**Who needs it.** A hobby robotics club wants a small two-legged humanoid robot for floor demonstrations and friendly push-and-strike bouts. Its members will put it together from a kit of parts and mend it themselves. It must walk, turn on the spot, strike with its arms, and get up again after a fall. An operator a few metres away commands it by radio.

**Where it works.** It runs indoors, on dry, flat floors. Falls in every direction are normal use. Bouts follow each other quickly, so the battery is changed at the floor's edge. The club's chargers are for 11.1 V lithium batteries.

**Who makes it.** A small sheet-metal and prototype workshop makes one robot a year. No moulds or press tools will be made for it, and one person assembles it with hand tools.

The robot should look like a finished figure, with a face, a chest and hands. The hands need not grip.

| Need | Target or limit |
|---|---|
| Yearly volume | 1 |
| Driven axes | 19 |
| Standing height | 450 mm at most |
| Mass, with battery | 2.0 kg at most |
| Each foot | within 120 x 70 mm |
| One foot turned outward, the other straight | 40° at least |
| Knee bend | 110° at least |
| Load at each hand, arm held straight out | 0.1 kg |
| Supply | 11.1 V nominal |
| Running time at 40 W average | 12 minutes |
| Fall from standing, any direction | nothing broken, walks on |
| Battery change | no tools |

## Design

## What the weight asks of one leg

Standing on one leg is the hardest steady load. I plan for 1.6 kg. About 0.38 kg of that is the standing leg below its hip roll axis, which leaves 1.22 kg. Its centre lies about 52 mm inward of that axis:

- Static: 1.22 × 9.81 × 0.052 = 0.62 N m.
- With a fifth more for the sway of a step: 0.75 N m.

A straight arm carrying 0.1 kg at 172 mm needs 0.17 N m, and about 0.25 N m with its own weight. In a fall the centre of mass drops about 0.17 m, so 1.6 × 9.81 × 0.17 gives about 3 J.

## Spending nineteen axes

| Choice | Option | Verdict |
|---|---|---|
| Axes | 6 per leg, 3 per arm, 1 neck | chosen; each hip can turn about the vertical |
| | 5 per leg, 4 per arm, 1 neck | also 19, but the feet must skid to turn |
| Drive | 41.5 g servo, 1.37 N m stall | chosen; 19 weigh 0.79 kg |
| | larger servo of about 65 g | 1.24 kg of servos and 0.81 kg of the rest is 2.05 kg: over the limit |
| Brackets | folded aluminium, 3 mm in the leg forks | chosen |
| | printed ABS | about 30 times less stiff, so about 9 mm thick for equal bending; each leg fork grows 12 mm wider |
| Wiring | one lead per servo | chosen |
| | one chain per leg | six servos at 0.5 A put 3 A through a 1 A contact |

One servo type drives every joint directly. From the floor up, the straight leg adds 18.8 mm to ankle roll, 40 to ankle pitch, 60.5 to the knee, 64 to hip pitch, 37.3 to hip roll and 20 to the hip yaw horn: 240.6 mm. The torso adds 110 mm and the head 50.5 mm, so the robot stands 401 mm tall.

## Holding the servos from both sides

Fourteen joints have a fork. One cheek is screwed to the driven horn, the other to a free horn on the case's bottom shaft. The cheeks stand 39 mm apart. Their slots are open at the end, so a fork slides over the 8 mm bosses without being sprung.

In the pitch forks the web lies 17 mm from the axis. The case corner sweeps 14.2 mm and the web's screw heads are 1.6 mm high, which leaves at least 1.2 mm.

The knee axis lies 8.5 mm behind the shin's middle. This carries the shin away from the thigh as the knee folds, toward its 130°.

Neck, shoulder pitch and hip yaw can be held on one side only. At shoulders and hips a 31 mm acetal ring round the horn takes the tilting load and runs on a steel shim. The shim is peeled in 0.05 mm leaves until the joint just turns freely. The play left is at most 0.05 mm, or 0.2° across the ring's radius.

## Is the servo strong enough?

| Axis | Needs | Servo gives |
|---|---|---|
| Hip roll, one leg | 0.75 N m | 1.37 at stall, 0.55 for good |
| Knee, one leg | about 0.3 N m, estimated | same |
| Shoulder roll, 0.1 kg held out | 0.25 N m | same |

I take 40% of stall as the continuous torque. Hip roll exceeds it, but only for about 40% of a stride, with 0.15 N m for the rest. The heating equals √(0.4 × 0.75² + 0.6 × 0.15²) = 0.49 N m. That is only 11% below a limit I assumed, so walking isn't yet shown to be safe for the servo. Its heating must be measured over 12 minutes; if it overheats, hip roll needs a stronger servo. One-legged poses must last seconds only.

## Feet

Each sole is 108 x 60 mm, with the ankle midway along it. With the legs bent so that the centre of mass stands over the sole's middle, about 210 mm up, the robot tips fore or aft at about atan(54/210) = 14°. With straight legs the soles lie 22.5 mm ahead of the torso's middle, so it tips backward sooner. Longer soles would steady it, but the heels already meet when both feet turn out 45° with the legs straight down.

## A battery between four servos

Only about 22 mm is free between the tray on the hip yaw servos and the lowest corners of the shoulder servos. A 22 mm pack would have no floor and no room to swell. A slim 68 x 31 x 17 mm pack fits, with 2.3 mm of spare height. On the back, a pack would add depth and take the falls.

The pack lies in a smooth sleeve behind a side door with a thumb screw. A ribbon pushes it out, so nobody pulls on its wires. Its plug is reached from outside.

## Materials for a single robot

| Pieces | Material | Process |
|---|---|---|
| Leg forks and servo holders | aluminium 5052-H32, 3 mm | laser, brake, drilled in a jig; holder seats and hip fork lobes milled |
| Torso sheets, door, neck bracket, arm forks, hands | same, 2 mm | laser, brake; most drilled in a jig |
| Thigh plates | same, 2 mm | laser, drilled |
| Soles, upper arm plates | same, 1.5 mm | laser; soles folded; soles and front arm plates drilled |
| Chest shield, mask, back cover | white ABS | printed; chest and mask polished |
| Battery sleeve and stop, door liner, lead and waist clamps | black ABS | printed |
| Eye lenses; thrust rings | acrylic; acetal | turned |
| Lead guard; battery cushion | rubber; foam | laser-cut |
| Controller board | FR4 | four layers |

Every bend has an inside radius of one thickness. Jig drilling after folding keeps the two cheeks of a fork in line. A fold alone won't hold a servo closely, so the holders are folded to 30.0 mm inside and milled to the case's 30.5 mm.

Bought parts are the servos with their horns and free horns, battery, receiver, gyro, switch, lamps, connectors, shims, rubber feet, grommet, pull ribbon, standoffs, clinch nut, ties and screws.

## Leads that cross moving joints

Nineteen servos at 0.5 A draw 9.5 A, under the board's 15 A fuse. Each servo has its own socket and resettable fuse.

Ten leg leads run down behind the torso, through a clamp on a rubber bed, then to the hips and along the inner sides of the legs. Four a leg are tied at the thigh, and two of these again at the shin. The hip and ankle roll servos' leads are clamped on their cases, so a pull stops short of the plug. The ankle roll lead has a slack loop behind the ankle, because it crosses two joints.

## Taking a fall

The covers are about 2 mm thick, the mask 1.6 mm. Ribs in the chest and a 4 mm brow carry a blow to frame and deck. The back has four rubber feet, with ribs to the frame under the lower two. The chest has no bumper, which keeps its face clean and leaves the shell to take the blow. Whether the shell survives, or the arms in a sideways fall, is still open: if drop tests break them, they need bumpers or thicker walls.

## Building and mending

1. Address and centre the servos, then fit their horns.
2. Build foot, ankle, shin, thigh and hip as separate units and slide them into each other's forks.
3. Build the torso round its servos, tray and sleeve; set the shims.
4. Hang the legs, fit the battery and door, then hang the arms.
5. Plug and tie the leads, fit the waist clamp, then the covers, and plug in the pack.

A bent bracket is unscrewed and cut anew.

## Check against the brief

| Target | Verdict |
|---|---|
| One a year, no moulds or press tools | met |
| 19 axes | met: 12 leg, 6 arm, 1 neck |
| Height 450 mm | met: 401 mm |
| Mass 2.0 kg | 1.6 kg estimated; to be weighed |
| Foot 120 x 70 mm | met: 108 x 60 mm |
| One foot outward 40° | met: 45° |
| Knee 110° | met: 130° |
| 0.1 kg at each hand | met: 0.25 of 0.55 N m |
| 11.1 V | missed: a full pack's 12.6 V is above the servos' 12 V. Before release the controller board must hold the servo rail at 12 V or less, which is then to be tested. The circuit has still to be worked out: it must drop 0.6 V at up to 9.5 A, which is 5.7 W of heat, and take what the servos feed back when a fall turns them. The board in the model lacks this limit |
| 12 minutes at 40 W | 8 Wh of a new pack's 0.85 × 11.1 = 9.4 Wh; to be tested |
| Falls, and getting up | to be tested |
| Battery change without tools | met, with the right arm lifted |
| Walk, turn on the spot, strike | the axes allow it; motions to be written and tested |
| Radio, a few metres | 2.4 GHz receiver fitted; range to be tested |
| One person, hand tools | met once the workshop has pressed in the clinch nut; the rest is screwed, plugged, tied, glued, snapped or soldered |
| Club's 11.1 V chargers | met: three-cell 11.1 V pack |

These weak spots stay open:

- Hip roll works above its continuous torque on one leg; the controller must time such poses.
- There are no brakes, so the robot sags when power is cut; the club must be asked whether it can lay it down first.
- Joint limits are kept by the controller, not by hard stops; they must be set and tried before release.
- The arms must lift before the hips move far, and a leg swings inward only while the other swings out.
- An ageing pack will soon use up the 15% energy margin, and then misses the 12 minutes; the club has yet to be asked whether it will replace any that no longer drives the robot that long.

design.py (build123d, millimetres) builds the pieces and their assembly, and ends with product, the parts list, where each made piece names the folder of its shop programs. Its other words: bodies: what moves as one, the first standing still; joins: how the copies of a body hold; joints: a tree, each at 0 in the pose drawn; flexible: thin and springy; cables: drawn only; order: each copy with the way it comes from, and how far; show: about six seconds of the product at work; yearly: how many are made in a year; spec: the ratings, loads, sizes and flows of such a product; drives: what moves each axis; tools: tool points with their payload; balances: it walks, flies, swims or balances. Part 1 of 3:

FILE: design.py
"""Robovie-3HV: a 19-axis hobby biped of folded A5052 brackets, serial servos and white covers."""
import math

from build123d import *


# ---------------------------------------------------------------- sheet and screws
THIN, MEDIUM, THICK = 1.5, 2, 3  # A5052 sheet, tapped from 2 mm on; every bend has an inside radius of one thickness
M2, M2_CORE, M2_CLEAR, M2_HEAD = 2, 1.6, 2.2, 4.5  # thread, tap drill, clearance hole, countersink
M3 = 3
MARK_D, MARK_IN = 1.4, 3  # small holes on the line of a bend, this far from its ends
# Machine screws go into metal, with medium thread-locker except under the covers; tapping screws go dry into plastic.

# ---------------------------------------------------------------- servo, horn and idler
SERVO_W, SERVO_H = 21, 30.5  # across the case, and along the output's axis
SERVO_NEAR, SERVO_FAR = 10.5, 30.5  # output's axis to the two ends
CASE_NEAR, CASE_FAR, CASE_SIDE = 8.5, 28.5, 8.5  # moulded pilots for 2 mm tapping screws in the corners of both faces
PILOT_DEPTH = 8
STUB_D, STUB_H, STUB_PILOT, STUB_HOLE = 5, 3.3, 2.1, 5.4  # the case's moulded bottom shaft, its pilot, and the hole for it in a plate
SEAMS = (-9.75, 1.5)  # between the three parts of the case
SOCKETS = (15.5, 20.5)  # two 3-pin bus sockets in the back
SOCKET_W, SOCKET_L, SOCKET_DEPTH, SOCKET_KEY, BUS_PLUG_H = 3.5, 6, 4.5, 0.6, 5.3  # JST ZH, 3 pins at 1.5
HUB_D, HUB_H = 16, 4.25  # horn and idler: diameter, and face above the case
HORN_T, SPLINE_D = 3.5, 5.9
BOSS_D, BOSS_H = 8, 1.5  # pilot of horn and idler
HUB_CHAMFER, BOSS_CHAMFER = 0.4, 0.3
HUB_R = 6  # radius of their ring of M2 holes
IDLER_PLAY, IDLER_FLOAT = 0.1, 0.3  # the servo's free horn runs on the bottom shaft, and floats this far each way to suit its fork
IDLER_SCREW, IDLER_WELL = (2.6, 6, 6, 1.6), 6.4  # thread, length, head and its height; the well that it lies in
RING_D, RING_BORE, RING_T = 31, 16.2, 1.8  # thrust ring round the horn of a one-sided joint
# Its race is a laminated steel shim, 0.8 as sold, peeled by leaves of 0.05 until the fork just turns freely: that leaves 0.05 of play at most.
# The scatter of sheet (0.16), horn (0.1) and ring (-0.05, +0.1) asks for 0.05 to 0.75 of shim.
SHIM_D, RING_PLAY = 30, 0.05
SHIM_T = HUB_H - MEDIUM - RING_T - RING_PLAY
RACE_SINK = 0.2  # the case screws under a shim lie this far below the sheet's face
FACE = SERVO_H / 2
HUB_FACE = FACE + HUB_H  # half the gap of every fork
HUB_CLEAR_R = HUB_D / 2 + 0.5
SLOT_W = BOSS_D + 0.25  # a cheek's slot slides over the pilot
SLOT_LEAD = 0.6  # lead-in at the slot's mouth
CASE_HOLES = [(a, b) for a in (-CASE_NEAR, CASE_FAR) for b in (-CASE_SIDE, CASE_SIDE)]
CASE_MIDDLE = (SERVO_FAR - SERVO_NEAR) / 2
KINK = 9  # each servo of a thigh or upper arm leans this far off the line between their axes

# ---------------------------------------------------------------- legs
FORK_REACH, FORK_W = 17, 22  # axis to the inside of the web; width of the cheeks
TONGUE_W, TONGUE_L = 24, 28  # the middle of a pitch fork's web stands out
WEB_HOLE = (4.5, 8.5)  # four screws join two webs; turned a quarter, the same pattern is tapped
KNEE_REACH, KNEE_BACK, KNEE_END_R = 21, 8.5, 9  # the knee's axis lies behind the middle of the shin
ANKLE_FORK_W, CHEEK_END = 20, 3  # a square cheek ends this far past its axis
HIP_OUT, HIP_FORWARD = 10, 9  # the hip roll servo's output from the yaw axis
HIP_FORK_IN, HIP_FORK_OUT = 21, 5.5  # edges of the hip fork from the roll axis
HIP_FORK_HOLE = (10, 9)  # a small hole in the front cheek, inward and up from the roll axis
HIP_REAR_IN, LOBE_RELIEF = 12, (12, 1.2)  # the rear cheek leaves the web a lobe that backs the ring; from there on and so deep it clears the rolling servo
SEAT_STOCK, SEAT_FROM, SEAT_LEAD = 0.25, 5.5, 0.5  # a holder is folded narrow, then its lips are milled to the case, +0.05 / 0, with a lead-in
HOLDER_GAP = SERVO_H - 2 * SEAT_STOCK
SEAT_T = THICK - SEAT_STOCK
HOLDER_L, HOLDER_LIP = 43, 12
HOLDER_SHIFT = 2  # the holder's tapped holes lie ahead of its middle
HOLDER_DROP = 17.3  # roll axis to the outside of the holder's web: the lips lie across the die
SHIN_LIP, SHIN_NOTCH_W, SHIN_NOTCH_TOP = 24, 12, 12.5
PLATE_HALF = 11.5  # half the width of thigh plate and shin holder
THIGH = 64
SHIN = KNEE_REACH + 3 * THICK + SERVO_FAR
FORK_RISE = FORK_REACH + THICK
SOLE_L, SOLE_W, SOLE_CORNER = 108, 60, (5, 7)
LIP_HIGH, LIP_LOW, LIP_STEP = 9.5, 5, (20, 28)  # the lips are cut down between these distances from the middle
SOLE_HOLE = (23.5, 47)

# ---------------------------------------------------------------- arms
ARM_REACH, ARM_FORK_W = 22.5, 21
UPPER_ARM = 80
ARM_PLATE_FROM, ARM_PLATE_HALF = 25.5, 11
PALM_OUT = 12  # the back of the hand from the forearm's middle
PALM_L, PALM_FRONT, PALM_REAR = 47, 17.5, 14  # flat length; edges from the middle
WRIST_L = 17.5
FINGER_W, FINGERS = 23, ((47, 19.5), (43, 7))  # bend and flat length of each finger joint
THUMB_FROM, THUMB_W, THUMB_TIP, THUMB_R = 14, 25, (41, 7), 5.5
HEEL_FROM, HEEL_W, HEEL_L = 13, 20, 5.5

# ---------------------------------------------------------------- torso: heights count from the hip yaw horns
HIP_X, HIP_Y = 32, -3
TORSO_Y = 19  # outside of the front and rear frames
PELVIS_Z = HUB_H - MEDIUM
PELVIS_FRONT, PELVIS_MID_FRONT = 33, 25
GUARD_X, GUARD_TOP_IN, GUARD_H = (21.5, 41), 29.5, 18.5  # the two upright guards at the pelvis's front
GUARD_SCREW = (25.5, 10)
PELVIS_TAB, PELVIS_TAB_H, PELVIS_REAR_SCREW = (11, 29), 12, (20, 10.5)
PELVIS_REAR = 8.5  # its rear edge between the tabs
TRAY_Z = HUB_H + SERVO_H
TRAY_X, TRAY_SLOT, TRAY_TAB_L = 42.7, (38, -7.5), 10
TRAY_FRONT_W, TRAY_REAR_TAB = 40, (26, 10)
TRAY_SCREW_Z, TRAY_FRONT_SCREW = 30, 12
PANEL_X, PANEL_Z, PANEL_L, PANEL_NOTCH = 45, (28.5, 58), 37, (8.5, 16)  # side panels, folded from the front frame
APRON_ANGLE, APRON_FOOT = 45, 6.7
BELLY_X, BELLY_FOOT = 18.5, 5  # the front frame runs down behind the tongue
REAR_X, REAR_FLANGE_Z, REAR_FLANGE_L, REAR_FOOT = 42.6, 37.5, 10.5, (36, 5)
FRAME_TOP, FRAME_FLANGE_L = 95.5, 8
FRAME_FLANGE_SPAN = (-31.5, 2)  # along the side plate from the shoulder's axis
GROMMET_HOLE, GROMMET_BORE, GROMMET_D, GROMMET_LIP, GROMMET_Z = 16, 12, 21, 2, 26.5
FRONT_WINDOW = (36, 62, 84)  # width, foot and top of the opening that bares the shoulder plugs
SHOULDER_X, SHOULDER_Z, SHOULDER_TILT = 40, 93, 7  # where the pitch axis leaves the side plate, rising outward
SIDE_W, SIDE_DOWN, SIDE_FLANGE = 37, 34, (28, 10)
SIDE_SCREW_Y, SIDE_SCREW_DOWN = 13.6, (13, 28.5)
DECK_Z, DECK_X, DECK_SCREW = 110, 37.5, (29, 2.5)
DECK_TAB_IN, DECK_TAB_OUT, DECK_TAB_L = (21, 14), 35.5, 14  # the tabs begin here in front and behind
NECKLINE_W, NECKLINE_DEPTH, NECKLINE_GAP = 38, 8, 0.3  # a round lobe of the deck fills the chest's neckline
NECKLINE_R = (NECKLINE_W ** 2 / 4 + NECKLINE_DEPTH ** 2) / (2 * NECKLINE_DEPTH)
NECK_Y = 3

# ---------------------------------------------------------------- battery bay, with its door in the right side
BATTERY, BATTERY_PLAY = (68, 31, 17), (1, 2.3)  # the slim 3S 850 mAh pack: three 553165 cells and their wrap; play in depth, and in height for 10% of swelling (1.65) and the print's scatter
SLEEVE_X, SLEEVE_WALL, SLEEVE_SIDE, SLEEVE_FOOT, SLEEVE_ARCH = 38, 1, 0.8, 1.6, 22  # half length; floor, roof and end; sides; it stands on two feet over the hip yaw leads
SLEEVE_WINDOW = (10.5, 22, 22.5)  # the corners of the shoulder servos dip into the roof, but not through it: from x, to x, width
BORE_W, BORE_H = BATTERY[1] + BATTERY_PLAY[0], BATTERY[2] + BATTERY_PLAY[1]
RIBBON_W, RIBBON_T, RIBBON_TAIL = 10, 0.2, (44.5, 11, 1.6)  # a pull on its tail pushes the pack out; the tail lies folded behind the door: x, length, height of the fold
SLEEVE_RAMP = BATTERY_PLAY[1] + RIBBON_T  # the door's cushion pushes the pack under this 45 degree ramp at the roof's far end, which keeps it on the floor
BATTERY_Z = TRAY_Z + MEDIUM + SLEEVE_FOOT + SLEEVE_WALL
BATTERY_END = SLEEVE_X - SLEEVE_WALL - RIBBON_T - BATTERY[0]
BAY_Z = BATTERY_Z + BATTERY[2] / 2
SILL_Z, DOOR_W, DOOR_TOP, DOOR_LIP = 38, 36, 58.6, 8  # the right panel is cut down to a sill; the door's lip lies under the side plate
DOOR_SCREW, DOOR_HOLE, CLINCH_HOLE = (12.5, 33.25), 3.5, 4.2  # y and z of the thumb screw, and the holes for it and its M3 clinch nut
OUTLET_Y, OUTLET_W, LINER_WALL, LINER_FLANGE = 13, 4.6, 1.5, 1  # the pack's lead leaves by a lined slot in the door's rear edge
STOP, STOP_Y = (9, 10, 10.8), 2.5  # a block on the door reaches to the pack: width, height, length
CUSHION_T = 4  # the foam on its end is squeezed by a quarter
BALANCE_PLUG, BALANCE_PLUG_AT = (7.5, 12.4, 5.7), (-40.5, -9, 43.5)  # JST XH, 4 pins

# ---------------------------------------------------------------- electrics
BOARD_L, BOARD_W, BOARD_T, BOARD_CORNER = 70, 46, 1.6, 2
BOARD_Z, STANDOFF_L = 73, 5
BOARD_HOLES = [(x, y) for x in (-30.5, 30.5) for y in (-19.5, 19.5)]
LEG_LEADS = ("hip yaw", "knee", "ankle pitch", "ankle roll", "hip pitch", "hip roll")  # as they lie on each other
ARM_LEADS = ("shoulder pitch", "shoulder roll", "elbow")
SOCKET_PITCH, LEG_SOCKET, ARM_SOCKET, NECK_SOCKET = 4.7, (16.7, -19.5), (14.5, 14), (-6, 19.5)  # seen from behind; each servo has its own
SERVO_SOCKETS = {"neck": NECK_SOCKET} | {
    f"{side} {name}": (s * (x + k * dx), y + k * dy) for side, s in (("left", -1), ("right", 1))
    for names, (x, y), dx, dy in ((LEG_LEADS, LEG_SOCKET, 0, SOCKET_PITCH), (ARM_LEADS, ARM_SOCKET, SOCKET_PITCH, 0)) for k, name in enumerate(names)}
BOARD_SOCKETS = SERVO_SOCKETS | {"eyes": (-29.5, 7.5), "receiver": (-29.5, -12.5), "sensor": (5.5, 18.5), "switch": (-6, -18.4), "battery": (26.5, -29.5), "usb": (32.3, 2.5)}
BOARD_EAR = (22.5, 38, -20, -37)  # it brings the battery socket to the cover's right side, beside a screw: from x, to x, from y, to y
XT30_L, XT30_W, XT30_H, XT30_MOUTH = 9, 9.9, 5.2, 13.1  # Amass XT30PW-M: its body, and the mouth from the solder pins
XT30_PITCH, XT30_PIN, XT30_HOLES = 5, 2, (1.9, 1)  # its contacts; the board's holes for its pins and its two legs
XT30_PINS, XT30_LEGS = [(0, -XT30_PITCH / 2), (0, XT30_PITCH / 2)], [(10, -5.5), (10, 5.5)]
XT30_NOSE, XT30_GRIP = (8.2, 3.6, 6), (10.2, 5.2, 8)  # Amass XT30U-F: width, height, length
RECEIVER, RECEIVER_AT, SENSOR, SENSOR_Z = (15, 16, 6), (-30, 40.5), (15, 16, 4), 74
SWITCH_Z, SWITCH_CUT, SWITCH_RIM, SWITCH_DEPTH, SWITCH_TABS = 40, (19.2, 13), (21, 15, 2), 12.5, (0, 7)

# ---------------------------------------------------------------- leads and what holds them
WIRE_D, WIRE_PITCH, POWER_D = 1.1, 1.12, 1.8  # AWG 26 wire and its pitch in a ribbon; AWG 20 battery wire
LEAD_R, PLUG_H = 3.3, 5  # a lead's bend at a plug; the height at which it leaves a plug on the board
PLUG_TOP = TORSO_Y + STANDOFF_L + BOARD_T + PLUG_H
STOP_TIE_X, STOP_TIE_Z = 29.5, 103.5  # ties inside the back cover, which take a pull on the leads
TIE_BUNDLE, TIE_W, TIE_T, TIE_HEAD = 4, 2.5, 1, (5, 4.7, 3.6)
TIE_HOLE, TIE_PITCH = 3, 5  # a tie goes through two holes of a bracket
ANCHORS = {  # sheet, pitch of the holes, ribbons on each other, and whether the head stands on top
    "Thigh tie": (MEDIUM, TIE_PITCH, 4, True), "Shin tie": (THICK, TIE_PITCH, 2, False),
    "Arm tie": (THIN, TIE_PITCH, 2, False), "Neck tie": (MEDIUM, TIE_PITCH, 3, False),
}
THIGH_TIE, SHIN_TIE, NECK_TIE_Y, NECK_TAIL = 2, (3, 10.5), 34, 37.5
CLAMP, CLAMP_GROOVE = (5, 15.6, 4.2), (3.6, 1)  # it presses a roll servo's lead on the case
WAIST_Z, WAIST_SCREW, WAIST_CLAMP = 9, 7.5, (21, 7, 9.5)  # a clamp on the outside of the rear frame holds the ten moving leg leads
GUARD_T, GUARD_STEM, GUARD_FLAP = 2, (8, 15), (20, 4.5)  # rubber under them: width and top of its stem; width and height of its flap past the frame's foot
WAIST_GROOVE = (GUARD_STEM[0] + 0.4, GUARD_T + 5 * WIRE_PITCH - 0.4)  # five ribbons and the rubber are squeezed by 0.4
PLUG = (22, 5, 4)  # inline plug of the eye leads

# ---------------------------------------------------------------- covers: x across, y up, z out from the frame
WALL, MASK_WALL = 2, 1.6
WING_ROWS = ((29, 44.5, 10, 13.5), (61, 44.5, 8.5, 12.5), (DECK_Z, 37.5, 2.5, 6))  # height, half width, depth at edge and middle
SHIELD_DEPTH, SHIELD_CROWN_R, SHIELD_FOOT_DEPTH, SHIELD_BROW, SHIELD_BLEND = 18, 105, 9, 0.8, 2
SHIELD_FOOT = ((36.3, DECK_Z), (36.5, 88), (35.5, 64), (32, 45), (25, 27), (14.5, 11.5), (0, 6.5))  # half outline at its foot
SHIELD_FACE = ((33.5, DECK_Z), (32.5, 88), (28.5, 66), (24, 51), (17, 40.5), (9, 35), (0, 33.3))  # and at its full depth
VENTS = ((3.3, 14.8, 48.3), (3, 13.6, 43.9), (2.2, 10.8, 39.5))  # from x, to x, height
VENT_W = 1.9
CHEST_SCREWS, CHEST_SEATS, CHEST_WELLS = ((33, 101), (27, 32.5)), (3.5, 9.5), (6.6, 4.8)
WELL_D, COVER_BOSS_D = 5.4, 8
WELL_RUN, WELL_WALL = 8, 1.3  # a well in a cover's flank is open outward, as a slot this long; the wall round the chest's wells
CHEST_RIBS, CHEST_CROSS_RIB, BROW_T = ((7, 88), (21, 54)), 88, 4  # ribs (x, foot) and a thick brow take a fall to frame and deck
BACK_DEPTH, BACK_RIM, BACK_LEAN = 29, 5, (10, 6)
BACK_ROWS = ((13, 35), (29, 41.5), (58, 42), (DECK_Z, 37.5))  # height, half width
BACK_SCREWS, BACK_SEAT, BACK_SILL = ((30, 101), (30, 21)), 2.5, 12  # above the sill their wells are open outward
SWITCH_WELL, SWITCH_PANEL = (25, 18, 6.5), 1.6  # the rocker lies 1.5 below the cover's back
BUMPER, BUMPER_SEAT, BUMPER_X, BUMPER_Z = (12, 10.1, 6), 0.6, 20.25, (37, 95)  # the robot falls on the lower two
BACK_RIB = (2.5, 26, 48.5)  # under them two ribs stand on the frame: thickness, foot, top
BACK_NOTCH = (BOARD_Z + ARM_SOCKET[1], 4.4, 18)  # ways for the arm leads, too narrow for their ties: height, width, depth
BACK_PORT = (NECK_SOCKET[0], 15, 4.4)  # the same for the neck lead: x, depth, width
EYE_NOTCH = (BOARD_Z - 2, 4.4, 13.5)  # and for the eye leads, on the left: height, width, depth
USB_PORT = (12, 12.5)  # width and depth of the way for a micro-B plug's 10.6 x 8.5 grip
BATTERY_PORT, PORT_X = (16, 13), 32  # the same for the battery socket, whose plug stands clear of the cover; both are cut from this x outward
WAIST_PORT = (9, 9.5)  # and for the leg leads, in the lower wall
BACK_VENTS = (30, 2, (64, 70, 76, 82))

# ---------------------------------------------------------------- head: z up from the deck, face toward -y
MASK_ROWS = ((-18.5, 16.3, 12.3, 46, 46.3), (-4, 23.6, 17, 46.2, 50.5), (1, 23.6, 17.3, 46, 50.5))  # y, half width at brow and jaw, height of brow and crown
JAW_Z, CHIN_Z = 5.5, 1
THROAT, THROAT_AT = (22, 3.5, 5), (0, -14.5, 1.8)  # a square step behind the chin: its size, and its lower front edge
FACE_FRONT, FACE_R, FACE_LEAN, MASK_BLEND = 17.5, 55, 2, 0.8
EYE_X, EYE_Z, EYE_D, EYE_RING_D = 13.5, 25, 6.4, 8
EYE_MOUTH, EYE_MOUTH_R = 6.2, 3  # where a lens's seat runs out through the side facet it has a round mouth with blunt edges
LENS_L, LENS_DOME, LENS_BACK, LAMP_D, LAMP_DEPTH = 5.4, 1.4, 11, 3.2, 4.4
NECK_FLANGE_Y, NECK_FLANGE_W, NECK_FLANGE_H, NECK_SCREW = 7, 11, 10, (2.8, 41.8)
MASK_PILOT_DEPTH = 6.8

RANGES = {
    "neck": (-90, 90), "shoulder pitch": (-135, 135), "shoulder roll": (-10, 170), "elbow": (-100, 100),
    "hip yaw": (-45, 45), "hip roll": (-15, 70), "hip pitch": (-45, 100), "knee": (0, 130),
    "ankle pitch": (-65, 65), "ankle roll": (-25, 60),
}
NECK_POSE = 21
POSE = {
    "left": {"shoulder pitch": 3, "shoulder roll": 36, "elbow": 60.5, "hip yaw": 27, "hip roll": 3, "hip pitch": -3, "knee": 9.5},
    "right": {"shoulder pitch": -2, "shoulder roll": 25, "elbow": 42, "hip yaw": 11, "hip roll": 5, "hip pitch": -1, "knee": 3.5},
}
SIDES = {"left": 1, "right": -1}
STALL_TORQUE, RATED_TORQUE, SERVO_SPEED = 1.37, 0.55, 430  # N m at 11.1 V, N m for good, degrees a second

BOTTOM = (Align.CENTER, Align.CENTER, Align.MIN)
TOP = (Align.CENTER, Align.CENTER, Align.MAX)


def sin(degrees):
    return math.sin(math.radians(degrees))


def cos(degrees):
    return math.cos(math.radians(degrees))


def tan(degrees):
    return math.tan(math.radians(degrees))


def four(x, y, shift=0):
    return [(i * x, j * y + shift) for i in (-1, 1) for j in (-1, 1)]


def pair(x, y):
    return [(-x, y), (x, y)]


def ring(*angles):
    return [(HUB_R * cos(a), HUB_R * sin(a)) for a in angles]


def both_sides(half):
    """A closed outline from its right half."""
    return [*half, *((-c[0], *c[1:]) for c in reversed(half) if c[0])]


HORN_SQUARE, HORN_RING = ring(45, 135, 225, 315), ring(*range(0, 360, 45))


# ================================================================ sheet-metal features
def outline(corners):
    """A polygon; a corner (x, y, r) is rounded."""
    with BuildSketch() as sketch:
        Polygon(*[c[:2] for c in corners], align=None)
        for x, y, r in (c for c in corners if len(c) == 3):
            fillet(sketch.vertices().sort_by_distance((x, y, 0))[0], r)
    return sketch.sketch


def fold(parent, start, heading, width, angle, t, marks=0):
    """Adds a bend that leaves the parent plane at start toward heading, and gives the plane of its flange (y away from the bend)."""
    root = parent.location * Pos(*start) * Rot(0, 0, heading - 90)
    centre = root * Pos(0, 0, 2 * t if angle > 0 else -t)
    section = Face(Wire.make_polygon([(root * Pos(x, 0, z)).position for x, z in ((-width / 2, 0), (width / 2, 0), (width / 2, t), (-width / 2, t))]))
    add(Solid.revolve(section, abs(angle), Axis(centre.position, Plane(root).x_dir * math.copysign(1, angle))))
    if marks:
        with Locations(centre * Rot(angle / 2 + 180 * (angle > 0), 0, 0)), GridLocations((width - 2 * MARK_IN) / (marks - 1), 0, marks, 1):
            Cylinder(MARK_D / 2, 2 * t + 0.1, align=BOTTOM, mode=Mode.SUBTRACT)
    return Plane(centre * Rot(angle, 0, 0) * centre.inverse() * root)


def wall(plane, sketch, t):
    extrude(plane * sketch, amount=t, dir=plane.z_dir)


def tab(width, length, r=1.5):
    return outline([(-width / 2, 0), (width / 2, 0), (width / 2, length, r), (-width / 2, length, r)])


def drill(plane, points, d, t, sunk=False, below=0):
    """Holes through one wall; a countersink lies on the plane's own face, the outside of a fold, and takes the head so far below it."""
    with Locations(*[plane.location * Pos(*p) for p in points]):
        Cylinder(d / 2, t, align=BOTTOM, mode=Mode.SUBTRACT)
        if sunk:
            Cone(M2_HEAD / 2 + below, d / 2, (M2_HEAD - d) / 2 + below, align=BOTTOM, mode=Mode.SUBTRACT)


def tie_holes(x, y, pitch=TIE_PITCH):
    return [(x - pitch / 2, y), (x + pitch / 2, y)]


def slotted(blank, pivot, end, opens=90):
    """A cheek with the slot for a hub's pilot, which opens toward that angle at end from the pivot."""
    w = SLOT_W / 2
    with BuildSketch() as cheek:
        add(blank)
        with Locations(Pos(*pivot) * Rot(0, 0, opens - 90)):
            Circle(w, mode=Mode.SUBTRACT)
            Polygon(*both_sides([(w, 0), (w, end - SLOT_LEAD), (w + 3, end - SLOT_LEAD + 3)]), align=None, mode=Mode.SUBTRACT)
    return cheek.sketch


def cheek_holes(pivot, opens=90):
    return [(pivot[0] + x, pivot[1] + y) for x, y in ring(*(opens + a for a in range(90, 271, 45)))]


def round_cheek(pivot, r):
    """From the full width of the bend to a round end about the pivot."""
    touch = []
    for s in (1, -1):
        dx, dy = s * FORK_W / 2 - pivot[0], -pivot[1]
        a = math.atan2(dy, dx) + s * math.acos(r / math.hypot(dx, dy))
        touch.append((pivot[0] + r * math.cos(a), pivot[1] + r * math.sin(a)))
    with BuildSketch() as cheek:
        with BuildLine():
            Polyline(touch[1], (-FORK_W / 2, 0), (FORK_W / 2, 0), touch[0])
            ThreePointArc(touch[0], (pivot[0], pivot[1] + r), touch[1])
        make_face()
    return slotted(cheek.sketch, pivot, math.sqrt(r * r - SLOT_W ** 2 / 4) - 0.3)


def on_servo(span, end, a, b):
    """In a kinked plate: the point a along and b across the servo at that end."""
    return (end * (span / 2 - a * cos(KINK) + b * sin(KINK)), a * sin(KINK) + b * cos(KINK))


def knuckle_of(span):
    return span / 2 * tan(KINK)


def kinked(span, start, half, r):
    knuckle = knuckle_of(span)
    return outline([
        (*on_servo(span, -1, start, -half), r), (0, knuckle - half / cos(KINK), 3), (*on_servo(span, 1, start, -half), r),
        (*on_servo(span, 1, start, half), r), (0, knuckle + half / cos(KINK), 3), (*on_servo(span, -1, start, half), r),
    ])


# ================================================================ legs
# A fork's origin is the outside of its web; z points to its axis, which runs along x.
def pitch_fork(reach, back, end_r, tie=None):
    flat = HUB_FACE - THICK
    half = [(TONGUE_W / 2, -TONGUE_L / 2, 1), (TONGUE_W / 2, -FORK_W / 2, 1.5), (flat, -FORK_W / 2)]
    half += [(c[0], -c[1], *c[2:]) for c in reversed(half)]
    with BuildPart() as fork:
        wall(Plane.XY, outline(both_sides(half)), THICK)
        for s in (1, -1):
            cheek = fold(Plane.XY, (s * flat, 0), 90 - 90 * s, FORK_W, 90, THICK, marks=2)
            pivot = (-s * back, reach - THICK)
            wall(cheek, round_cheek(pivot, end_r), THICK)
            drill(cheek, cheek_holes(pivot), M2_CLEAR, THICK)
            if tie:
                drill(cheek, tie_holes(-s * tie[0], tie[1] - 2 * THICK), TIE_HOLE, THICK)
        drill(Plane.XY, four(*WEB_HOLE), M2_CLEAR, THICK)
        drill(Plane.XY, four(*WEB_HOLE[::-1]), M2, THICK)
    return fork.part


def make_pitch_fork():
    return pitch_fork(FORK_REACH, 0, FORK_W / 2 - 0.5)


def make_knee_fork():
    return pitch_fork(KNEE_REACH, KNEE_BACK, KNEE_END_R, SHIN_TIE)


def make_ankle_fork():
    flat, pivot = HUB_FACE - THICK, (0, FORK_REACH - THICK)
    with BuildPart() as fork:
        Box(2 * flat, ANKLE_FORK_W, THICK, align=BOTTOM)
        for s in (1, -1):
            cheek = fold(Plane.XY, (s * flat, 0), 90 - 90 * s, ANKLE_FORK_W, 90, THICK, marks=2)
            wall(cheek, slotted(tab(ANKLE_FORK_W, pivot[1] + CHEEK_END, 2), pivot, CHEEK_END), THICK)
            drill(cheek, cheek_holes(pivot), M2_CLEAR, THICK)
        drill(Plane.XY, four(*WEB_HOLE[::-1]), M2, THICK)
    return fork.part


def hip_fork_blank():
    """The left one as folded. Its origin is on the yaw axis, x rearward, y outward; the slots open down and outward."""
    flat, rise = HUB_FACE - THICK, FORK_REACH - THICK
    front, rear, inner, outer, relief = -flat - HIP_FORWARD, flat - HIP_FORWARD, HIP_OUT - HIP_FORK_IN, HIP_OUT + HIP_FORK_OUT, HIP_OUT - HIP_REAR_IN
    toe, end = 9.5, CHEEK_END  # the cheek's end is square to the slot
    with BuildPart() as fork:
        with BuildSketch() as web:
            Circle(RING_D / 2)
            with Locations((0, relief - THICK)):
                Rectangle(2 * RING_D, RING_D, align=(Align.CENTER, Align.MIN), mode=Mode.SUBTRACT)
            fillet(web.vertices().sort_by(Axis.X)[-1], 1.5)
            add(outline([(front, inner), (rear, inner), (rear, outer), (front, outer)]))
            with Locations((rear, relief - THICK / 2)):
                Circle(THICK / 2, mode=Mode.SUBTRACT)
        extrude(amount=THICK)
        for s, x, inside, heel in ((1, rear, HIP_REAR_IN, 0), (-1, front, HIP_FORK_IN, -10)):
            off = (inside - HIP_FORK_OUT) / 2
            corners = [(-inside, -rise), (HIP_FORK_OUT, -rise), (HIP_FORK_OUT, -8, 3),
                       ((end + toe) * cos(45), (end - toe) * cos(45), 2), ((end - toe) * cos(45), (end + toe) * cos(45), 2), (-inside, heel, 3)]
            cheek = fold(Plane.XY, (x, HIP_OUT - off), 90 - 90 * s, inside + HIP_FORK_OUT, 90, THICK, marks=2)
            pivot, opens = (-s * off, rise), 90 + 45 * s
            wall(cheek, slotted(outline([(pivot[0] - s * c[0], rise + c[1], *c[2:]) for c in corners]), pivot, end, opens), THICK)
            drill(cheek, cheek_holes(pivot, opens), M2_CLEAR, THICK)
            if s < 0:
                drill(cheek, [(pivot[0] - HIP_FORK_HOLE[0], rise - HIP_FORK_HOLE[1])], M2_CORE, THICK)
        drill(Plane.XY, [(0, 0)], SLOT_W, THICK)
        drill(Plane.XY, HORN_SQUARE, M2_CLEAR, THICK)
    return fork.part


def make_left_hip_fork():
    with BuildPart() as fork:
        add(hip_fork_blank())
        with Locations((0, -LOBE_RELIEF[0], THICK)):
            Box(RING_D, RING_D, LOBE_RELIEF[1], align=(Align.CENTER, Align.MAX, Align.MAX), mode=Mode.SUBTRACT)
    return fork.part


def make_right_hip_fork():
    with BuildPart() as fork:
        add(mirror(make_left_hip_fork(), Plane.XZ, mode=Mode.PRIVATE))
    return fork.part


def seated(blank, across, top):
    """A folded holder with the seat for its servo milled between the lips."""
    with BuildPart() as holder:
        add(blank)
        with BuildSketch(across):
            Polygon(*both_sides([(FACE, SEAT_FROM), (FACE, top - SEAT_LEAD), (FACE + SEAT_LEAD, top)]), align=None)
        extrude(amount=HOLDER_L, both=True, mode=Mode.SUBTRACT)
    return holder.part


def roll_holder_blank():
    """A channel along x for a servo lying on its side; its lips are scalloped for the hubs, either way round."""
    flat, axis = HOLDER_GAP / 2 - THICK, HOLDER_DROP - 2 * THICK
    with BuildSketch() as lip:
        add(tab(HOLDER_L, HOLDER_LIP - 2 * THICK, 1))
        with Locations(*pair(CASE_MIDDLE, axis)):
            Circle(HUB_CLEAR_R, mode=Mode.SUBTRACT)
    with BuildPart() as holder:
        Box(HOLDER_L, 2 * flat, THICK, align=BOTTOM)
        for s in (1, -1):
            side = fold(Plane.XY, (0, s * flat), 90 * s, HOLDER_L, 90, THICK, marks=3)
            wall(side, lip.sketch, THICK)
            drill(side, pair(CASE_MIDDLE + CASE_NEAR, axis - CASE_SIDE), M2_CLEAR, THICK, sunk=True)
        drill(Plane.XY, four(*WEB_HOLE, -HOLDER_SHIFT), M2, THICK)
    return holder.part


def make_roll_holder():
    return seated(roll_holder_blank(), Plane.YZ, HOLDER_LIP)


def shin_holder_blank():
    """A channel over the far end of the ankle pitch servo; its notches leave the sockets free."""
    flat, length = HOLDER_GAP / 2 - THICK, SHIN_LIP - 2 * THICK
    w, n, top = PLATE_HALF, SHIN_NOTCH_W / 2, SHIN_NOTCH_TOP - 2 * THICK
    lip = outline([(-w, 0), (w, 0), (w, length, 2), (n, length, 2), (n, top, 4), (-n, top, 4), (-n, length, 2), (-w, length, 2)])
    with BuildPart() as holder:
        Box(2 * flat, 2 * w, THICK, align=BOTTOM)
        for s in (1, -1):
            side = fold(Plane.XY, (s * flat, 0), 90 - 90 * s, 2 * w, 90, THICK)
            wall(side, lip, THICK)
            drill(side, pair(CASE_SIDE, SERVO_FAR - CASE_FAR), M2_CLEAR, THICK, sunk=True)
        drill(Plane.XY, four(*WEB_HOLE), M2, THICK)
    return holder.part


def make_shin_holder():
    return seated(shin_holder_blank(), Plane.XZ, SHIN_LIP)


def long_plate(span, t, sunk, tie=0):
    """It covers the faces of two servos, and leaves their hubs and sockets free; a tie passes in the gap between them."""
    with BuildPart() as plate:
        with BuildSketch():
            add(kinked(span, -PLATE_HALF, PLATE_HALF, PLATE_HALF - CASE_SIDE))
            with Locations(*pair(span / 2, 0)):
                Circle(HUB_CLEAR_R, mode=Mode.SUBTRACT)
            for end in (-1, 1):
                with Locations(on_servo(span, end, sum(SOCKETS) / 2, 0)):
                    RectangleRounded(12, 11, 3, rotation=-end * KINK, mode=Mode.SUBTRACT)
        extrude(amount=t)
        drill(Plane.XY, [on_servo(span, end, a, b) for end in (-1, 1) for a, b in CASE_HOLES], M2_CLEAR, t, sunk)
        drill(Plane.XY, [(x, y) for y, x in tie_holes(knuckle_of(span) + tie, 0)], TIE_HOLE, t)
    return plate.part


def make_thigh_plate():
    return long_plate(THIGH, MEDIUM, sunk=True, tie=THIGH_TIE)


def make_sole():
    flat, end = SOLE_W / 2 - 2 * THIN, SOLE_L / 2 - SOLE_CORNER[1]
    high, low = LIP_HIGH - 2 * THIN, LIP_LOW - 2 * THIN
    lip = [(end, 0), (end, high, 2), (LIP_STEP[1], high, 3), (LIP_STEP[0], low, 3)]
    toe = flat - SOLE_CORNER[0]
    with BuildPart() as sole:
        wall(Plane.XY, outline(both_sides([(toe, -SOLE_L / 2), (flat, -end), (flat, end), (toe, SOLE_L / 2)])), THIN)
        for s in (1, -1):
            side = fold(Plane.XY, (s * flat, 0), 90 - 90 * s, 2 * end, 90, THIN)
            wall(side, outline(both_sides(lip)), THIN)
        drill(Plane.XY, four(*WEB_HOLE, -HOLDER_SHIFT), M2_CLEAR, THIN, sunk=True)
        drill(Plane.XY, four(*SOLE_HOLE), M2_CLEAR, THIN)
    return sole.part


# ================================================================ arms
def make_arm_fork():
    """Shoulder and elbow share it: its web goes on a horn, or carries a hand."""
    flat, pivot = HUB_FACE - MEDIUM, (0, ARM_REACH - MEDIUM)
    with BuildPart() as fork:
        Box(2 * flat, ARM_FORK_W, MEDIUM, align=BOTTOM)
        for s in (1, -1):
            cheek = fold(Plane.XY, (s * flat, 0), 90 - 90 * s, ARM_FORK_W, 90, MEDIUM, marks=2)
            wall(cheek, slotted(tab(ARM_FORK_W, pivot[1] + CHEEK_END, 2), pivot, CHEEK_END), MEDIUM)
            drill(cheek, cheek_holes(pivot), M2_CLEAR, MEDIUM)
        drill(Plane.XY, [(0, 0)], SLOT_W, MEDIUM)
        drill(Plane.XY, HORN_SQUARE, M2_CLEAR, MEDIUM)
    return fork.part


def make_arm_plate():
    with BuildPart() as plate:
        wall(Plane.XY, kinked(UPPER_ARM, ARM_PLATE_FROM, ARM_PLATE_HALF, 1), THIN)
        drill(Plane.XY, [on_servo(UPPER_ARM, end, CASE_FAR, b) for end in (-1, 1) for b in (-CASE_SIDE, CASE_SIDE)], M2_CLEAR, THIN)
    return plate.part


def make_arm_back_plate():
    return long_plate(UPPER_ARM, THIN, sunk=False)


def make_left_hand():
    """The back of the hand lies on XY, x toward the fingers, y forward; everything folds toward the palm."""
    wrist_w, wrist_y, finger_y = PALM_FRONT + PALM_REAR, (PALM_FRONT - PALM_REAR) / 2, PALM_FRONT - FINGER_W / 2
    back = [(0, -PALM_REAR), (HEEL_FROM + HEEL_W, -PALM_REAR), (PALM_L - 3, PALM_FRONT - FINGER_W, 3), (PALM_L, PALM_FRONT - FINGER_W), (PALM_L, PALM_FRONT), (0, PALM_FRONT)]
    tip = (THUMB_TIP[0] - THUMB_FROM - THUMB_W / 2, THUMB_TIP[1])
    with BuildSketch() as thumb:
        with BuildLine():
            heel, nail = (tip[0] + THUMB_R * cos(117), tip[1] + THUMB_R * sin(117)), (tip[0] + THUMB_R * cos(-60), tip[1] + THUMB_R * sin(-60))
            Polyline(heel, (-THUMB_W / 2, 0), (THUMB_W / 2, 0), nail)
            ThreePointArc(nail, (tip[0] + THUMB_R, tip[1]), heel)
        make_face()
    with BuildPart() as hand:
        wall(Plane.XY, outline(back), MEDIUM)
        wrist = fold(Plane.XY, (0, wrist_y), 180, wrist_w, 90, MEDIUM)
        wall(wrist, tab(wrist_w, WRIST_L, 3), MEDIUM)
        drill(wrist, [(x - wrist_y, y + PALM_OUT - 2 * MEDIUM) for x, y in HORN_SQUARE], M2, MEDIUM)
        wall(fold(Plane.XY, (THUMB_FROM + THUMB_W / 2, PALM_FRONT), 90, THUMB_W, 90, MEDIUM), thumb.sketch, MEDIUM)
        wall(fold(Plane.XY, (HEEL_FROM + HEEL_W / 2, -PALM_REAR), 270, HEEL_W, 90, MEDIUM), tab(HEEL_W, HEEL_L), MEDIUM)
        finger = fold(Plane.XY, (PALM_L, finger_y), 0, FINGER_W, FINGERS[0][0], MEDIUM, marks=2)
        wall(finger, outline(both_sides([(FINGER_W / 2, 0), (FINGER_W / 2, FINGERS[0][1])])), MEDIUM)
        wall(fold(finger, (0, FINGERS[0][1]), 90, FINGER_W, FINGERS[1][0], MEDIUM, marks=2), tab(FINGER_W, FINGERS[1][1], 2), MEDIUM)
    return hand.part


def make_right_hand():
    with BuildPart() as hand:
        add(mirror(make_left_hand(), Plane.XZ, mode=Mode.PRIVATE))
    return hand.part


# ================================================================ torso
INSIDE_Y = TORSO_Y - MEDIUM
YAW_SCREWS = [(s * (HIP_X - a), HIP_Y + b) for s in (1, -1) for a, b in CASE_HOLES]
TRAY_SCREWS = [(x, y) for x, y in YAW_SCREWS if abs(x) > HIP_X]


def make_pelvis():
    front, rear = 2 * MEDIUM - PELVIS_FRONT, INSIDE_Y - 2 * MEDIUM
    middle, width, rise = sum(GUARD_X) / 2, GUARD_X[1] - GUARD_X[0], GUARD_H - 2 * MEDIUM
    tab_in, tab_out = PELVIS_TAB
    with BuildPart() as pelvis:
        with BuildSketch():
            add(outline(both_sides([(GUARD_X[0] - 2, -PELVIS_MID_FRONT), (GUARD_X[0], front), (GUARD_X[1], front), (GUARD_X[1], HIP_Y),
                                    (tab_out, HIP_Y), (tab_out, rear), (tab_in, rear), (tab_in, PELVIS_REAR, 2)])))
            with Locations(*pair(HIP_X, HIP_Y)):  # round lobes over the thrust rings
                Circle(RING_D / 2)
                Circle(HUB_CLEAR_R, mode=Mode.SUBTRACT)
        extrude(amount=MEDIUM)
        for s in (1, -1):
            guard = fold(Plane.XY, (s * middle, front), 270, width, 90, MEDIUM)
            corners = [(GUARD_X[0], 0), (GUARD_X[1], 0), (GUARD_X[1], rise, 1), (GUARD_TOP_IN, rise, 1), (GUARD_X[0], 4, 2)]
            wall(guard, outline([(s * (middle - c[0]), *c[1:]) for c in corners]), MEDIUM)
            drill(guard, [(s * (middle - GUARD_SCREW[0]), GUARD_SCREW[1] - PELVIS_Z - 2 * MEDIUM)], M2_CLEAR, MEDIUM)
            flange = fold(Plane.XY, (s * PELVIS_REAR_SCREW[0], rear), 90, tab_out - tab_in, 90, MEDIUM)
            wall(flange, tab(tab_out - tab_in, PELVIS_TAB_H - 2 * MEDIUM), MEDIUM)
            drill(flange, [(0, PELVIS_REAR_SCREW[1] - PELVIS_Z - 2 * MEDIUM)], M2, MEDIUM)
        drill(Plane.XY, YAW_SCREWS, M2_CLEAR, MEDIUM, sunk=True, below=RACE_SINK)
    return pelvis.part


def make_battery_tray():
    """It ties the backs of the yaw servos to both frames"""
    edge, slot, screw = INSIDE_Y - 2 * MEDIUM, TRAY_SLOT[0] / 2, TRAY_Z - MEDIUM - TRAY_SCREW_Z
    tab_in, tab_out = TRAY_REAR_TAB[0] - TRAY_REAR_TAB[1] / 2, TRAY_REAR_TAB[0] + TRAY_REAR_TAB[1] / 2
    front, rear = HIP_Y - CASE_SIDE - 3, HIP_Y + CASE_SIDE + 3
    with BuildPart() as tray:
        wall(Plane.XY, outline(both_sides([(TRAY_FRONT_W / 2, -edge), (TRAY_FRONT_W / 2, -edge + 1.5), (TRAY_FRONT_W / 2 + 2, -edge + 1.5), (TRAY_FRONT_W / 2 + 2, front),
                                           (TRAY_X, front, 1), (TRAY_X, rear, 1), (tab_out + 3, rear), (tab_out, edge), (tab_in, edge), (slot, edge - 3), (slot, TRAY_SLOT[1], 2)])), MEDIUM)
        flange = fold(Plane.XY, (0, -edge), 270, TRAY_FRONT_W, -90, MEDIUM)
        wall(flange, tab(TRAY_FRONT_W, TRAY_TAB_L - 2 * MEDIUM), MEDIUM)
        drill(flange, pair(TRAY_FRONT_SCREW, screw), M2, MEDIUM)
        for s in (1, -1):
            flange = fold(Plane.XY, (s * TRAY_REAR_TAB[0], edge), 90, TRAY_REAR_TAB[1], -90, MEDIUM)
            wall(flange, tab(TRAY_REAR_TAB[1], TRAY_TAB_L - 2 * MEDIUM), MEDIUM)
            drill(flange, [(0, screw)], M2, MEDIUM)
        drill(Plane.XY, TRAY_SCREWS, M2_CLEAR, MEDIUM)
        drill(Plane.XY, pair(HIP_X, HIP_Y), STUB_HOLE, MEDIUM)
    return tray.part


def along_side(up):
    """In a frame: where the bend of its shoulder flange begins, that far up the side plate from the pitch axis."""
    inward = MEDIUM + 2 * MEDIUM
    return (SHOULDER_X - inward * cos(SHOULDER_TILT) - up * sin(SHOULDER_TILT), SHOULDER_Z - inward * sin(SHOULDER_TILT) + up * cos(SHOULDER_TILT))


def shoulder_flanges():
    """The two leaning flanges of a frame, tapped for the side plates."""
    middle, width = sum(FRAME_FLANGE_SPAN) / 2, FRAME_FLANGE_SPAN[1] - FRAME_FLANGE_SPAN[0]
    x, y = along_side(middle)
    for s in (1, -1):
        flange = fold(Plane.XY, (s * x, y), 90 - s * (90 - SHOULDER_TILT), width, 90, MEDIUM)
        wall(flange, tab(width, FRAME_FLANGE_L - 2 * MEDIUM, 1), MEDIUM)
        drill(flange, [(s * (down + middle), TORSO_Y - 2 * MEDIUM - SIDE_SCREW_Y) for down in SIDE_SCREW_DOWN], M2, MEDIUM)


def frame_shoulder(flat):
    """The upper right of a frame's outline, from its side flange to its top."""
    low, high = along_side(FRAME_FLANGE_SPAN[0]), along_side(FRAME_FLANGE_SPAN[1])
    return [(flat, PANEL_Z[1]), (flat - 0.3, low[1] - 1.2), (low[0] - 0.3, low[1] - 1.2), (low[0] - 0.3, low[1] - 0.1), low, high, (high[0] - 2, FRAME_TOP)]


def two_sides(plus, minus):
    """A closed outline from its halves at +x and at -x, each given from the foot upward."""
    return [*plus, *((-c[0], *c[1:]) for c in reversed(minus))]


# A frame's outside lies on XY, y is the height, and z points into the torso.
def make_front_frame():
    """The door is at +x."""
    flat, middle, width = PANEL_X - 2 * MEDIUM, sum(GUARD_X) / 2, GUARD_X[1] - GUARD_X[0] - 2
    length, half, apron_top = PANEL_L - 2 * MEDIUM, (PANEL_Z[1] - PANEL_Z[0]) / 2, PANEL_Z[0] - 1
    offset = PELVIS_FRONT - MEDIUM - TORSO_Y
    slope = (offset - 3 * MEDIUM * (1 - cos(APRON_ANGLE))) / sin(APRON_ANGLE)
    tab_top = apron_top - 3 * MEDIUM * sin(APRON_ANGLE) - slope * cos(APRON_ANGLE)
    foot = [(BELLY_X, BELLY_FOOT, 2), (BELLY_X, apron_top + 1, 1), (middle - width / 2, apron_top + 1, 0.8), (middle - width / 2, apron_top),
            (middle + width / 2, apron_top), (middle + width / 2, PANEL_Z[0]), (flat, PANEL_Z[0])]
    shoulder = frame_shoulder(flat)
    with BuildPart() as frame:
        with BuildSketch():
            add(outline(two_sides([*foot, (flat, SILL_Z), (shoulder[3][0], SILL_Z, 1), *shoulder[3:]], foot + shoulder)))
            with Locations((0, sum(FRONT_WINDOW[1:]) / 2)):
                RectangleRounded(FRONT_WINDOW[0], FRONT_WINDOW[2] - FRONT_WINDOW[1], 4, mode=Mode.SUBTRACT)
        extrude(amount=MEDIUM)
        shoulder_flanges()
        panel = fold(Plane.XY, (-flat, sum(PANEL_Z) / 2), 180, 2 * half, 90, MEDIUM, marks=3)
        wall(panel, outline([(-half, 0), (half, 0), (half, length - PANEL_NOTCH[0], 1.5), (half - PANEL_NOTCH[1], length - PANEL_NOTCH[0], 1),
                             (half - PANEL_NOTCH[1], length, 1), (-half, length, 1.5)]), MEDIUM)
        sill = fold(Plane.XY, (flat, (PANEL_Z[0] + SILL_Z) / 2), 0, SILL_Z - PANEL_Z[0], 90, MEDIUM)
        wall(sill, tab(SILL_Z - PANEL_Z[0], length), MEDIUM)
        drill(sill, [((PANEL_Z[0] + SILL_Z) / 2 - DOOR_SCREW[1], DOOR_SCREW[0] + TORSO_Y - 2 * MEDIUM)], CLINCH_HOLE, MEDIUM)
        for s in (1, -1):
            apron = fold(Plane.XY, (s * middle, apron_top), 270, width, -APRON_ANGLE, MEDIUM)
            wall(apron, outline(both_sides([(width / 2, 0), (width / 2, slope)])), MEDIUM)
            toe = fold(apron, (0, slope), 90, width, APRON_ANGLE, MEDIUM)
            wall(toe, tab(width, tab_top - APRON_FOOT, 1), MEDIUM)
            drill(toe, [(s * (middle - GUARD_SCREW[0]), tab_top - GUARD_SCREW[1])], M2, MEDIUM)
        drill(Plane.XY, pair(TRAY_FRONT_SCREW, TRAY_SCREW_Z), M2_CLEAR, MEDIUM)
        drill(Plane.XY, pair(*CHEST_SCREWS[1]), M2, MEDIUM)
    return frame.part

def make_rear_frame():
    """It closes the battery bay against the switch and the board, and bears the leg leads on its outside; the door is at -x"""
    flat, width = REAR_X - 2 * MEDIUM, PANEL_Z[1] - REAR_FLANGE_Z
    foot = [(REAR_FOOT[0] - 3, REAR_FOOT[1]), (REAR_FOOT[0], REAR_FOOT[1] + 3), (REAR_FOOT[0], PANEL_Z[0] - 4), (flat - 1, PANEL_Z[0])]
    shoulder = frame_shoulder(flat)
    with BuildPart() as frame:
        with BuildSketch():
            add(outline(two_sides([*foot, (flat - 1, REAR_FLANGE_Z), (flat, REAR_FLANGE_Z), *shoulder], [*foot[:-1], (shoulder[3][0], PANEL_Z[0]), *shoulder[3:]])))
            with Locations((0, GROMMET_Z)):  # way for the hip yaw leads
                Circle(GROMMET_HOLE / 2, mode=Mode.SUBTRACT)
        extrude(amount=MEDIUM)
        shoulder_flanges()
        wall(fold(Plane.XY, (flat, REAR_FLANGE_Z + width / 2), 0, width, 90, MEDIUM), tab(width, REAR_FLANGE_L - 2 * MEDIUM), MEDIUM)
        drill(Plane.XY, pair(*PELVIS_REAR_SCREW) + pair(TRAY_REAR_TAB[0], TRAY_SCREW_Z), M2_CLEAR, MEDIUM)
        drill(Plane((0, 0, MEDIUM), x_dir=(-1, 0, 0), z_dir=(0, 0, -1)), [(x, BOARD_Z + y) for x, y in BOARD_HOLES], M2_CLEAR, MEDIUM, sunk=True)
        drill(Plane.XY, pair(*BACK_SCREWS[1]) + pair(WAIST_SCREW, WAIST_Z), M2, MEDIUM)
    return frame.part


def outlet(grow):
    """The slot for the pack's lead in the door's plane, open toward the rear edge."""
    w = OUTLET_W + 2 * grow
    with BuildSketch() as slot:
        with Locations((OUTLET_Y, BAY_Z)):
            Circle(w / 2)
            Rectangle(DOOR_W / 2 - OUTLET_Y, w, align=(Align.MIN, Align.CENTER))
    return slot.sketch


def make_battery_door():
    """Its outside lies on XY, x rearward, y up"""
    w, top = DOOR_W / 2, DOOR_TOP - 2 * MEDIUM
    with BuildPart() as door:
        wall(Plane.XY, outline([(-w, PANEL_Z[0], 1.5), (w, PANEL_Z[0], 1.5), (w, top), (-w, top)]), MEDIUM)
        extrude(outlet(LINER_WALL + 0.15), amount=MEDIUM, mode=Mode.SUBTRACT)
        wall(fold(Plane.XY, (0, top), 90, DOOR_W, 90, MEDIUM), tab(DOOR_W, DOOR_LIP - 2 * MEDIUM), MEDIUM)
        drill(Plane.XY, [DOOR_SCREW], DOOR_HOLE, MEDIUM)
    return door.part


def make_door_liner():
    """It keeps the pack's lead off the door's edges, and stands proud of both its faces; it lies as the door does"""
    with BuildPart() as liner:
        extrude(Pos(0, 0, MEDIUM) * outlet(LINER_WALL + LINER_FLANGE), amount=LINER_FLANGE)
        extrude(Pos(0, 0, MEDIUM) * outlet(LINER_WALL), amount=-MEDIUM - LINER_FLANGE)
        extrude(outlet(0), amount=MEDIUM + LINER_FLANGE, both=True, mode=Mode.SUBTRACT)
        mouths = liner.edges().group_by(Axis.Z)[0] + liner.edges().group_by(Axis.Z)[-1]
        chamfer([e for e in mouths if abs(e.distance_to((OUTLET_Y, BAY_Z, e.center().Z)) - OUTLET_W / 2) < 0.01], 0.5)
    return liner.part


def make_battery_sleeve():
    """It keeps every edge and screw off the pack, and sits on the bottom shafts of the yaw servos; it opens toward -x"""
    floor, (window_from, window_to, window_w) = SLEEVE_FOOT + SLEEVE_WALL, SLEEVE_WINDOW
    with BuildPart() as sleeve:
        Box(2 * SLEEVE_X, BORE_W + 2 * SLEEVE_SIDE, floor + BORE_H + SLEEVE_WALL, align=BOTTOM)
        with Locations((-SLEEVE_WALL, 0, floor)):
            Box(2 * SLEEVE_X, BORE_W, BORE_H, align=BOTTOM, mode=Mode.SUBTRACT)
        chamfer(sleeve.faces().sort_by(Axis.X)[0].inner_wires()[0].edges(), 0.3)
        chamfer(sleeve.edges().sort_by_distance((SLEEVE_X - SLEEVE_WALL, 0, floor + BORE_H))[0], SLEEVE_RAMP)
        with BuildSketch(Plane.XZ):
            Polygon(*both_sides([(SLEEVE_ARCH + 2, 0), (SLEEVE_ARCH, SLEEVE_FOOT)]), align=None)
        extrude(amount=TORSO_Y, both=True, mode=Mode.SUBTRACT)
        with Locations(*pair(HIP_X, HIP_Y)):
            Cylinder(STUB_HOLE / 2, SLEEVE_FOOT, align=BOTTOM, mode=Mode.SUBTRACT)
        with BuildSketch(Plane.XY.offset(floor + BORE_H)):
            with Locations(*pair((window_from + window_to) / 2, 0)):
                RectangleRounded(window_to - window_from, window_w, 2)
        extrude(amount=SLEEVE_WALL, mode=Mode.SUBTRACT)
    return sleeve.part


def make_side_plate():
    """Its origin is on the shoulder's pitch axis, y up, z into the torso."""
    angle = 90 - SHOULDER_TILT
    top = (DECK_Z - MEDIUM - SHOULDER_Z) / cos(SHOULDER_TILT) - 2 * MEDIUM * tan(angle / 2)
    flange_x = SHOULDER_X - top * sin(SHOULDER_TILT) - 2 * MEDIUM * sin(angle)
    w, f = SIDE_W / 2, SIDE_FLANGE[0] / 2
    with BuildPart() as plate:
        with BuildSketch():
            add(outline([(-w, -SIDE_DOWN, 2), (w, -SIDE_DOWN, 2), (w, top - 1.5, 1), (f, top - 1.5), (f, top), (-f, top), (-f, top - 1.5), (-w, top - 1.5, 1)]))
            Circle(HUB_CLEAR_R, mode=Mode.SUBTRACT)
        extrude(amount=MEDIUM)
        flange = fold(Plane.XY, (0, top), 90, SIDE_FLANGE[0], angle, MEDIUM)
        wall(flange, tab(*SIDE_FLANGE), MEDIUM)
        drill(flange, pair(DECK_SCREW[1], flange_x - DECK_SCREW[0]), M2, MEDIUM)
        drill(Plane.XY, [(b, -a) for a, b in CASE_HOLES], M2_CLEAR, MEDIUM, sunk=True, below=RACE_SINK)
        drill(Plane.XY, [p for down in SIDE_SCREW_DOWN for p in pair(SIDE_SCREW_Y, -down)], M2_CLEAR, MEDIUM)
    return plate.part


def make_deck():
    """Its underside lies on XY; four tabs fold down and take the covers' upper screws."""
    edge = TORSO_Y - 2 * MEDIUM
    front, rear = ([(DECK_X, edge - 2), (DECK_TAB_OUT, edge - 1), (DECK_TAB_OUT, edge), (x, edge), (x, edge - 1.5), (x - 2, edge - 1.5), (x - 2, TORSO_Y)] for x in DECK_TAB_IN)
    with BuildPart() as deck:
        with BuildSketch():
            with BuildLine():
                lobe = ThreePointArc((-NECKLINE_W / 2, -TORSO_Y), (0, -TORSO_Y - NECKLINE_DEPTH), (NECKLINE_W / 2, -TORSO_Y))
                Line(lobe @ 1, lobe @ 0)
            make_face()
            add(outline(both_sides([(x, -y) for x, y in reversed(front)] + rear)))
        extrude(amount=MEDIUM)
        for e, inner, (x, z) in zip((-1, 1), DECK_TAB_IN, (CHEST_SCREWS[0], BACK_SCREWS[0])):
            middle, width = (inner + DECK_TAB_OUT) / 2, DECK_TAB_OUT - inner
            for s in (1, -1):
                flange = fold(Plane.XY, (s * middle, e * edge), 90 * e, width, -90, MEDIUM, marks=2)
                wall(flange, tab(width, DECK_TAB_L - 2 * MEDIUM, 1), MEDIUM)
                drill(flange, [(e * s * (x - middle), DECK_Z - 2 * MEDIUM - z)], M2, MEDIUM)
        drill(Plane.XY, [(0, NECK_Y)], SLOT_W, MEDIUM)
        drill(Plane.XY, [(x, y + NECK_Y) for x, y in HORN_SQUARE], M2_CLEAR, MEDIUM)
        drill(Plane((0, 0, MEDIUM), x_dir=(-1, 0, 0), z_dir=(0, 0, -1)), pair(*DECK_SCREW), M2_CLEAR, MEDIUM, sunk=True)
    return deck.part


def make_neck_bracket():
    """It lies on the back of the neck servo, y rearward, and holds the mask by its flange"""
    start, w, f = 2 * MEDIUM - NECK_FLANGE_Y, SERVO_W / 2 + 0.5, NECK_FLANGE_W / 2
    half = [(f, start), (f, start + 1.5), (f + 1, start + 1.5), (f + 1, -CASE_NEAR - 2.3), (w, -CASE_NEAR - 2.3), (w, SERVO_FAR + 0.5), (TIE_PITCH + 2, NECK_TAIL, 2)]
    with BuildPart() as bracket:
        with BuildSketch():
            add(outline(both_sides(half)))
            with Locations((0, sum(SOCKETS) / 2)):  # window for the plug
                RectangleRounded(12, 13, 3, mode=Mode.SUBTRACT)
        extrude(amount=MEDIUM)
        flange = fold(Plane.XY, (0, start), 270, NECK_FLANGE_W, 90, MEDIUM)
        wall(flange, tab(NECK_FLANGE_W, NECK_FLANGE_H - 2 * MEDIUM), MEDIUM)
        drill(flange, pair(NECK_SCREW[0], NECK_SCREW[1] - HUB_H - SERVO_H - 2 * MEDIUM), M2_CLEAR, MEDIUM)
        drill(Plane.XY, [(b, a) for a, b in CASE_HOLES], M2_CLEAR, MEDIUM)
        drill(Plane.XY, [(0, 0)], STUB_HOLE, MEDIUM)
        drill(Plane.XY, tie_holes(0, NECK_TIE_Y), TIE_HOLE, MEDIUM)
    return bracket.part


def stop_section(length):
    with BuildPart() as piece:
        with BuildSketch():
            RectangleRounded(*STOP[:2], 1.5)
        extrude(amount=length)
    return piece.part


def make_battery_stop():
    return stop_section(STOP[2])


def make_battery_cushion():
    return stop_section(CUSHION_T)


def make_lead_clamp():
    """The groove runs along x; its foot lies against the holder's lip, so that it can't turn"""
    with BuildPart() as clamp:
        with BuildSketch():
            with Locations((0, SERVO_W / 2 - CLAMP[1] / 2)):
                RectangleRounded(*CLAMP[:2], 0.5)
        extrude(amount=CLAMP[2])
        Box(CLAMP[0], *CLAMP_GROOVE, align=BOTTOM, mode=Mode.SUBTRACT)
        drill(Plane.XY, [(0, CASE_SIDE)], M2_CLEAR, CLAMP[2])
    return clamp.part


def make_waist_clamp():
    """The groove runs along y, and flares at both ends"""
    with BuildPart() as clamp:
        with BuildSketch():
            RectangleRounded(*WAIST_CLAMP[:2], 1.5)
        extrude(amount=WAIST_CLAMP[2])
        Box(WAIST_GROOVE[0], WAIST_CLAMP[1], WAIST_GROOVE[1], align=BOTTOM, mode=Mode.SUBTRACT)
        chamfer([e for e in clamp.edges() if abs(e.center().X) < WAIST_GROOVE[0] / 2 + 0.1 and abs(e.center().Y) > 1 and 0 < e.center().Z < WAIST_GROOVE[1] + 0.1], 0.8)
        drill(Plane.XY, pair(WAIST_SCREW, 0), M2_CLEAR + 0.2, WAIST_CLAMP[2])
    return clamp.part


def make_lead_guard():
    """It beds the leg leads in their clamp, and its flap keeps them off the rear frame's foot; y is the height"""
    stem, flap, foot = GUARD_STEM[0] / 2, GUARD_FLAP[0] / 2, REAR_FOOT[1]
    with BuildPart() as guard:
        wall(Plane.XY, outline(both_sides([(flap, foot - GUARD_FLAP[1], 1.5), (flap, foot, 1.5), (stem, foot, 0.5), (stem, GUARD_STEM[1], 1)])), GUARD_T)
    return guard.part


# ================================================================ covers
def wing_body(inset):
    """The low, bowed panel on which the shield stands; with an inset, the room inside it."""
    sections = []
    for k, (height, half, edge, middle) in enumerate(WING_ROWS):
        y, w, back = height + inset * (1, 0, -1)[k], half - inset, -1 if inset else 0
        arc = Edge.make_three_point_arc((w, y, edge - inset), (0, y, middle - inset), (-w, y, edge - inset))
        sections.append(Wire([arc, *Wire.make_polygon([(-w, y, edge - inset), (-w, y, back), (w, y, back), (w, y, edge - inset)], close=False).edges()]))
    return Solid.make_loft(sections, ruled=True)


def shield_section(half, top, z, inset):
    lift = [(x - inset * min(1, x / 20), y + inset * max(0, 1 - x / 30)) for x, y in half[1:]]
    points = [(half[0][0] - inset, top - inset), *lift]
    points = [(x, y, z) for x, y in points + [(-x, y) for x, y in reversed(points[:-1])]]
    return Wire([Edge.make_spline(points, parameters=list(range(len(points)))), Edge.make_line(points[-1], points[0])])
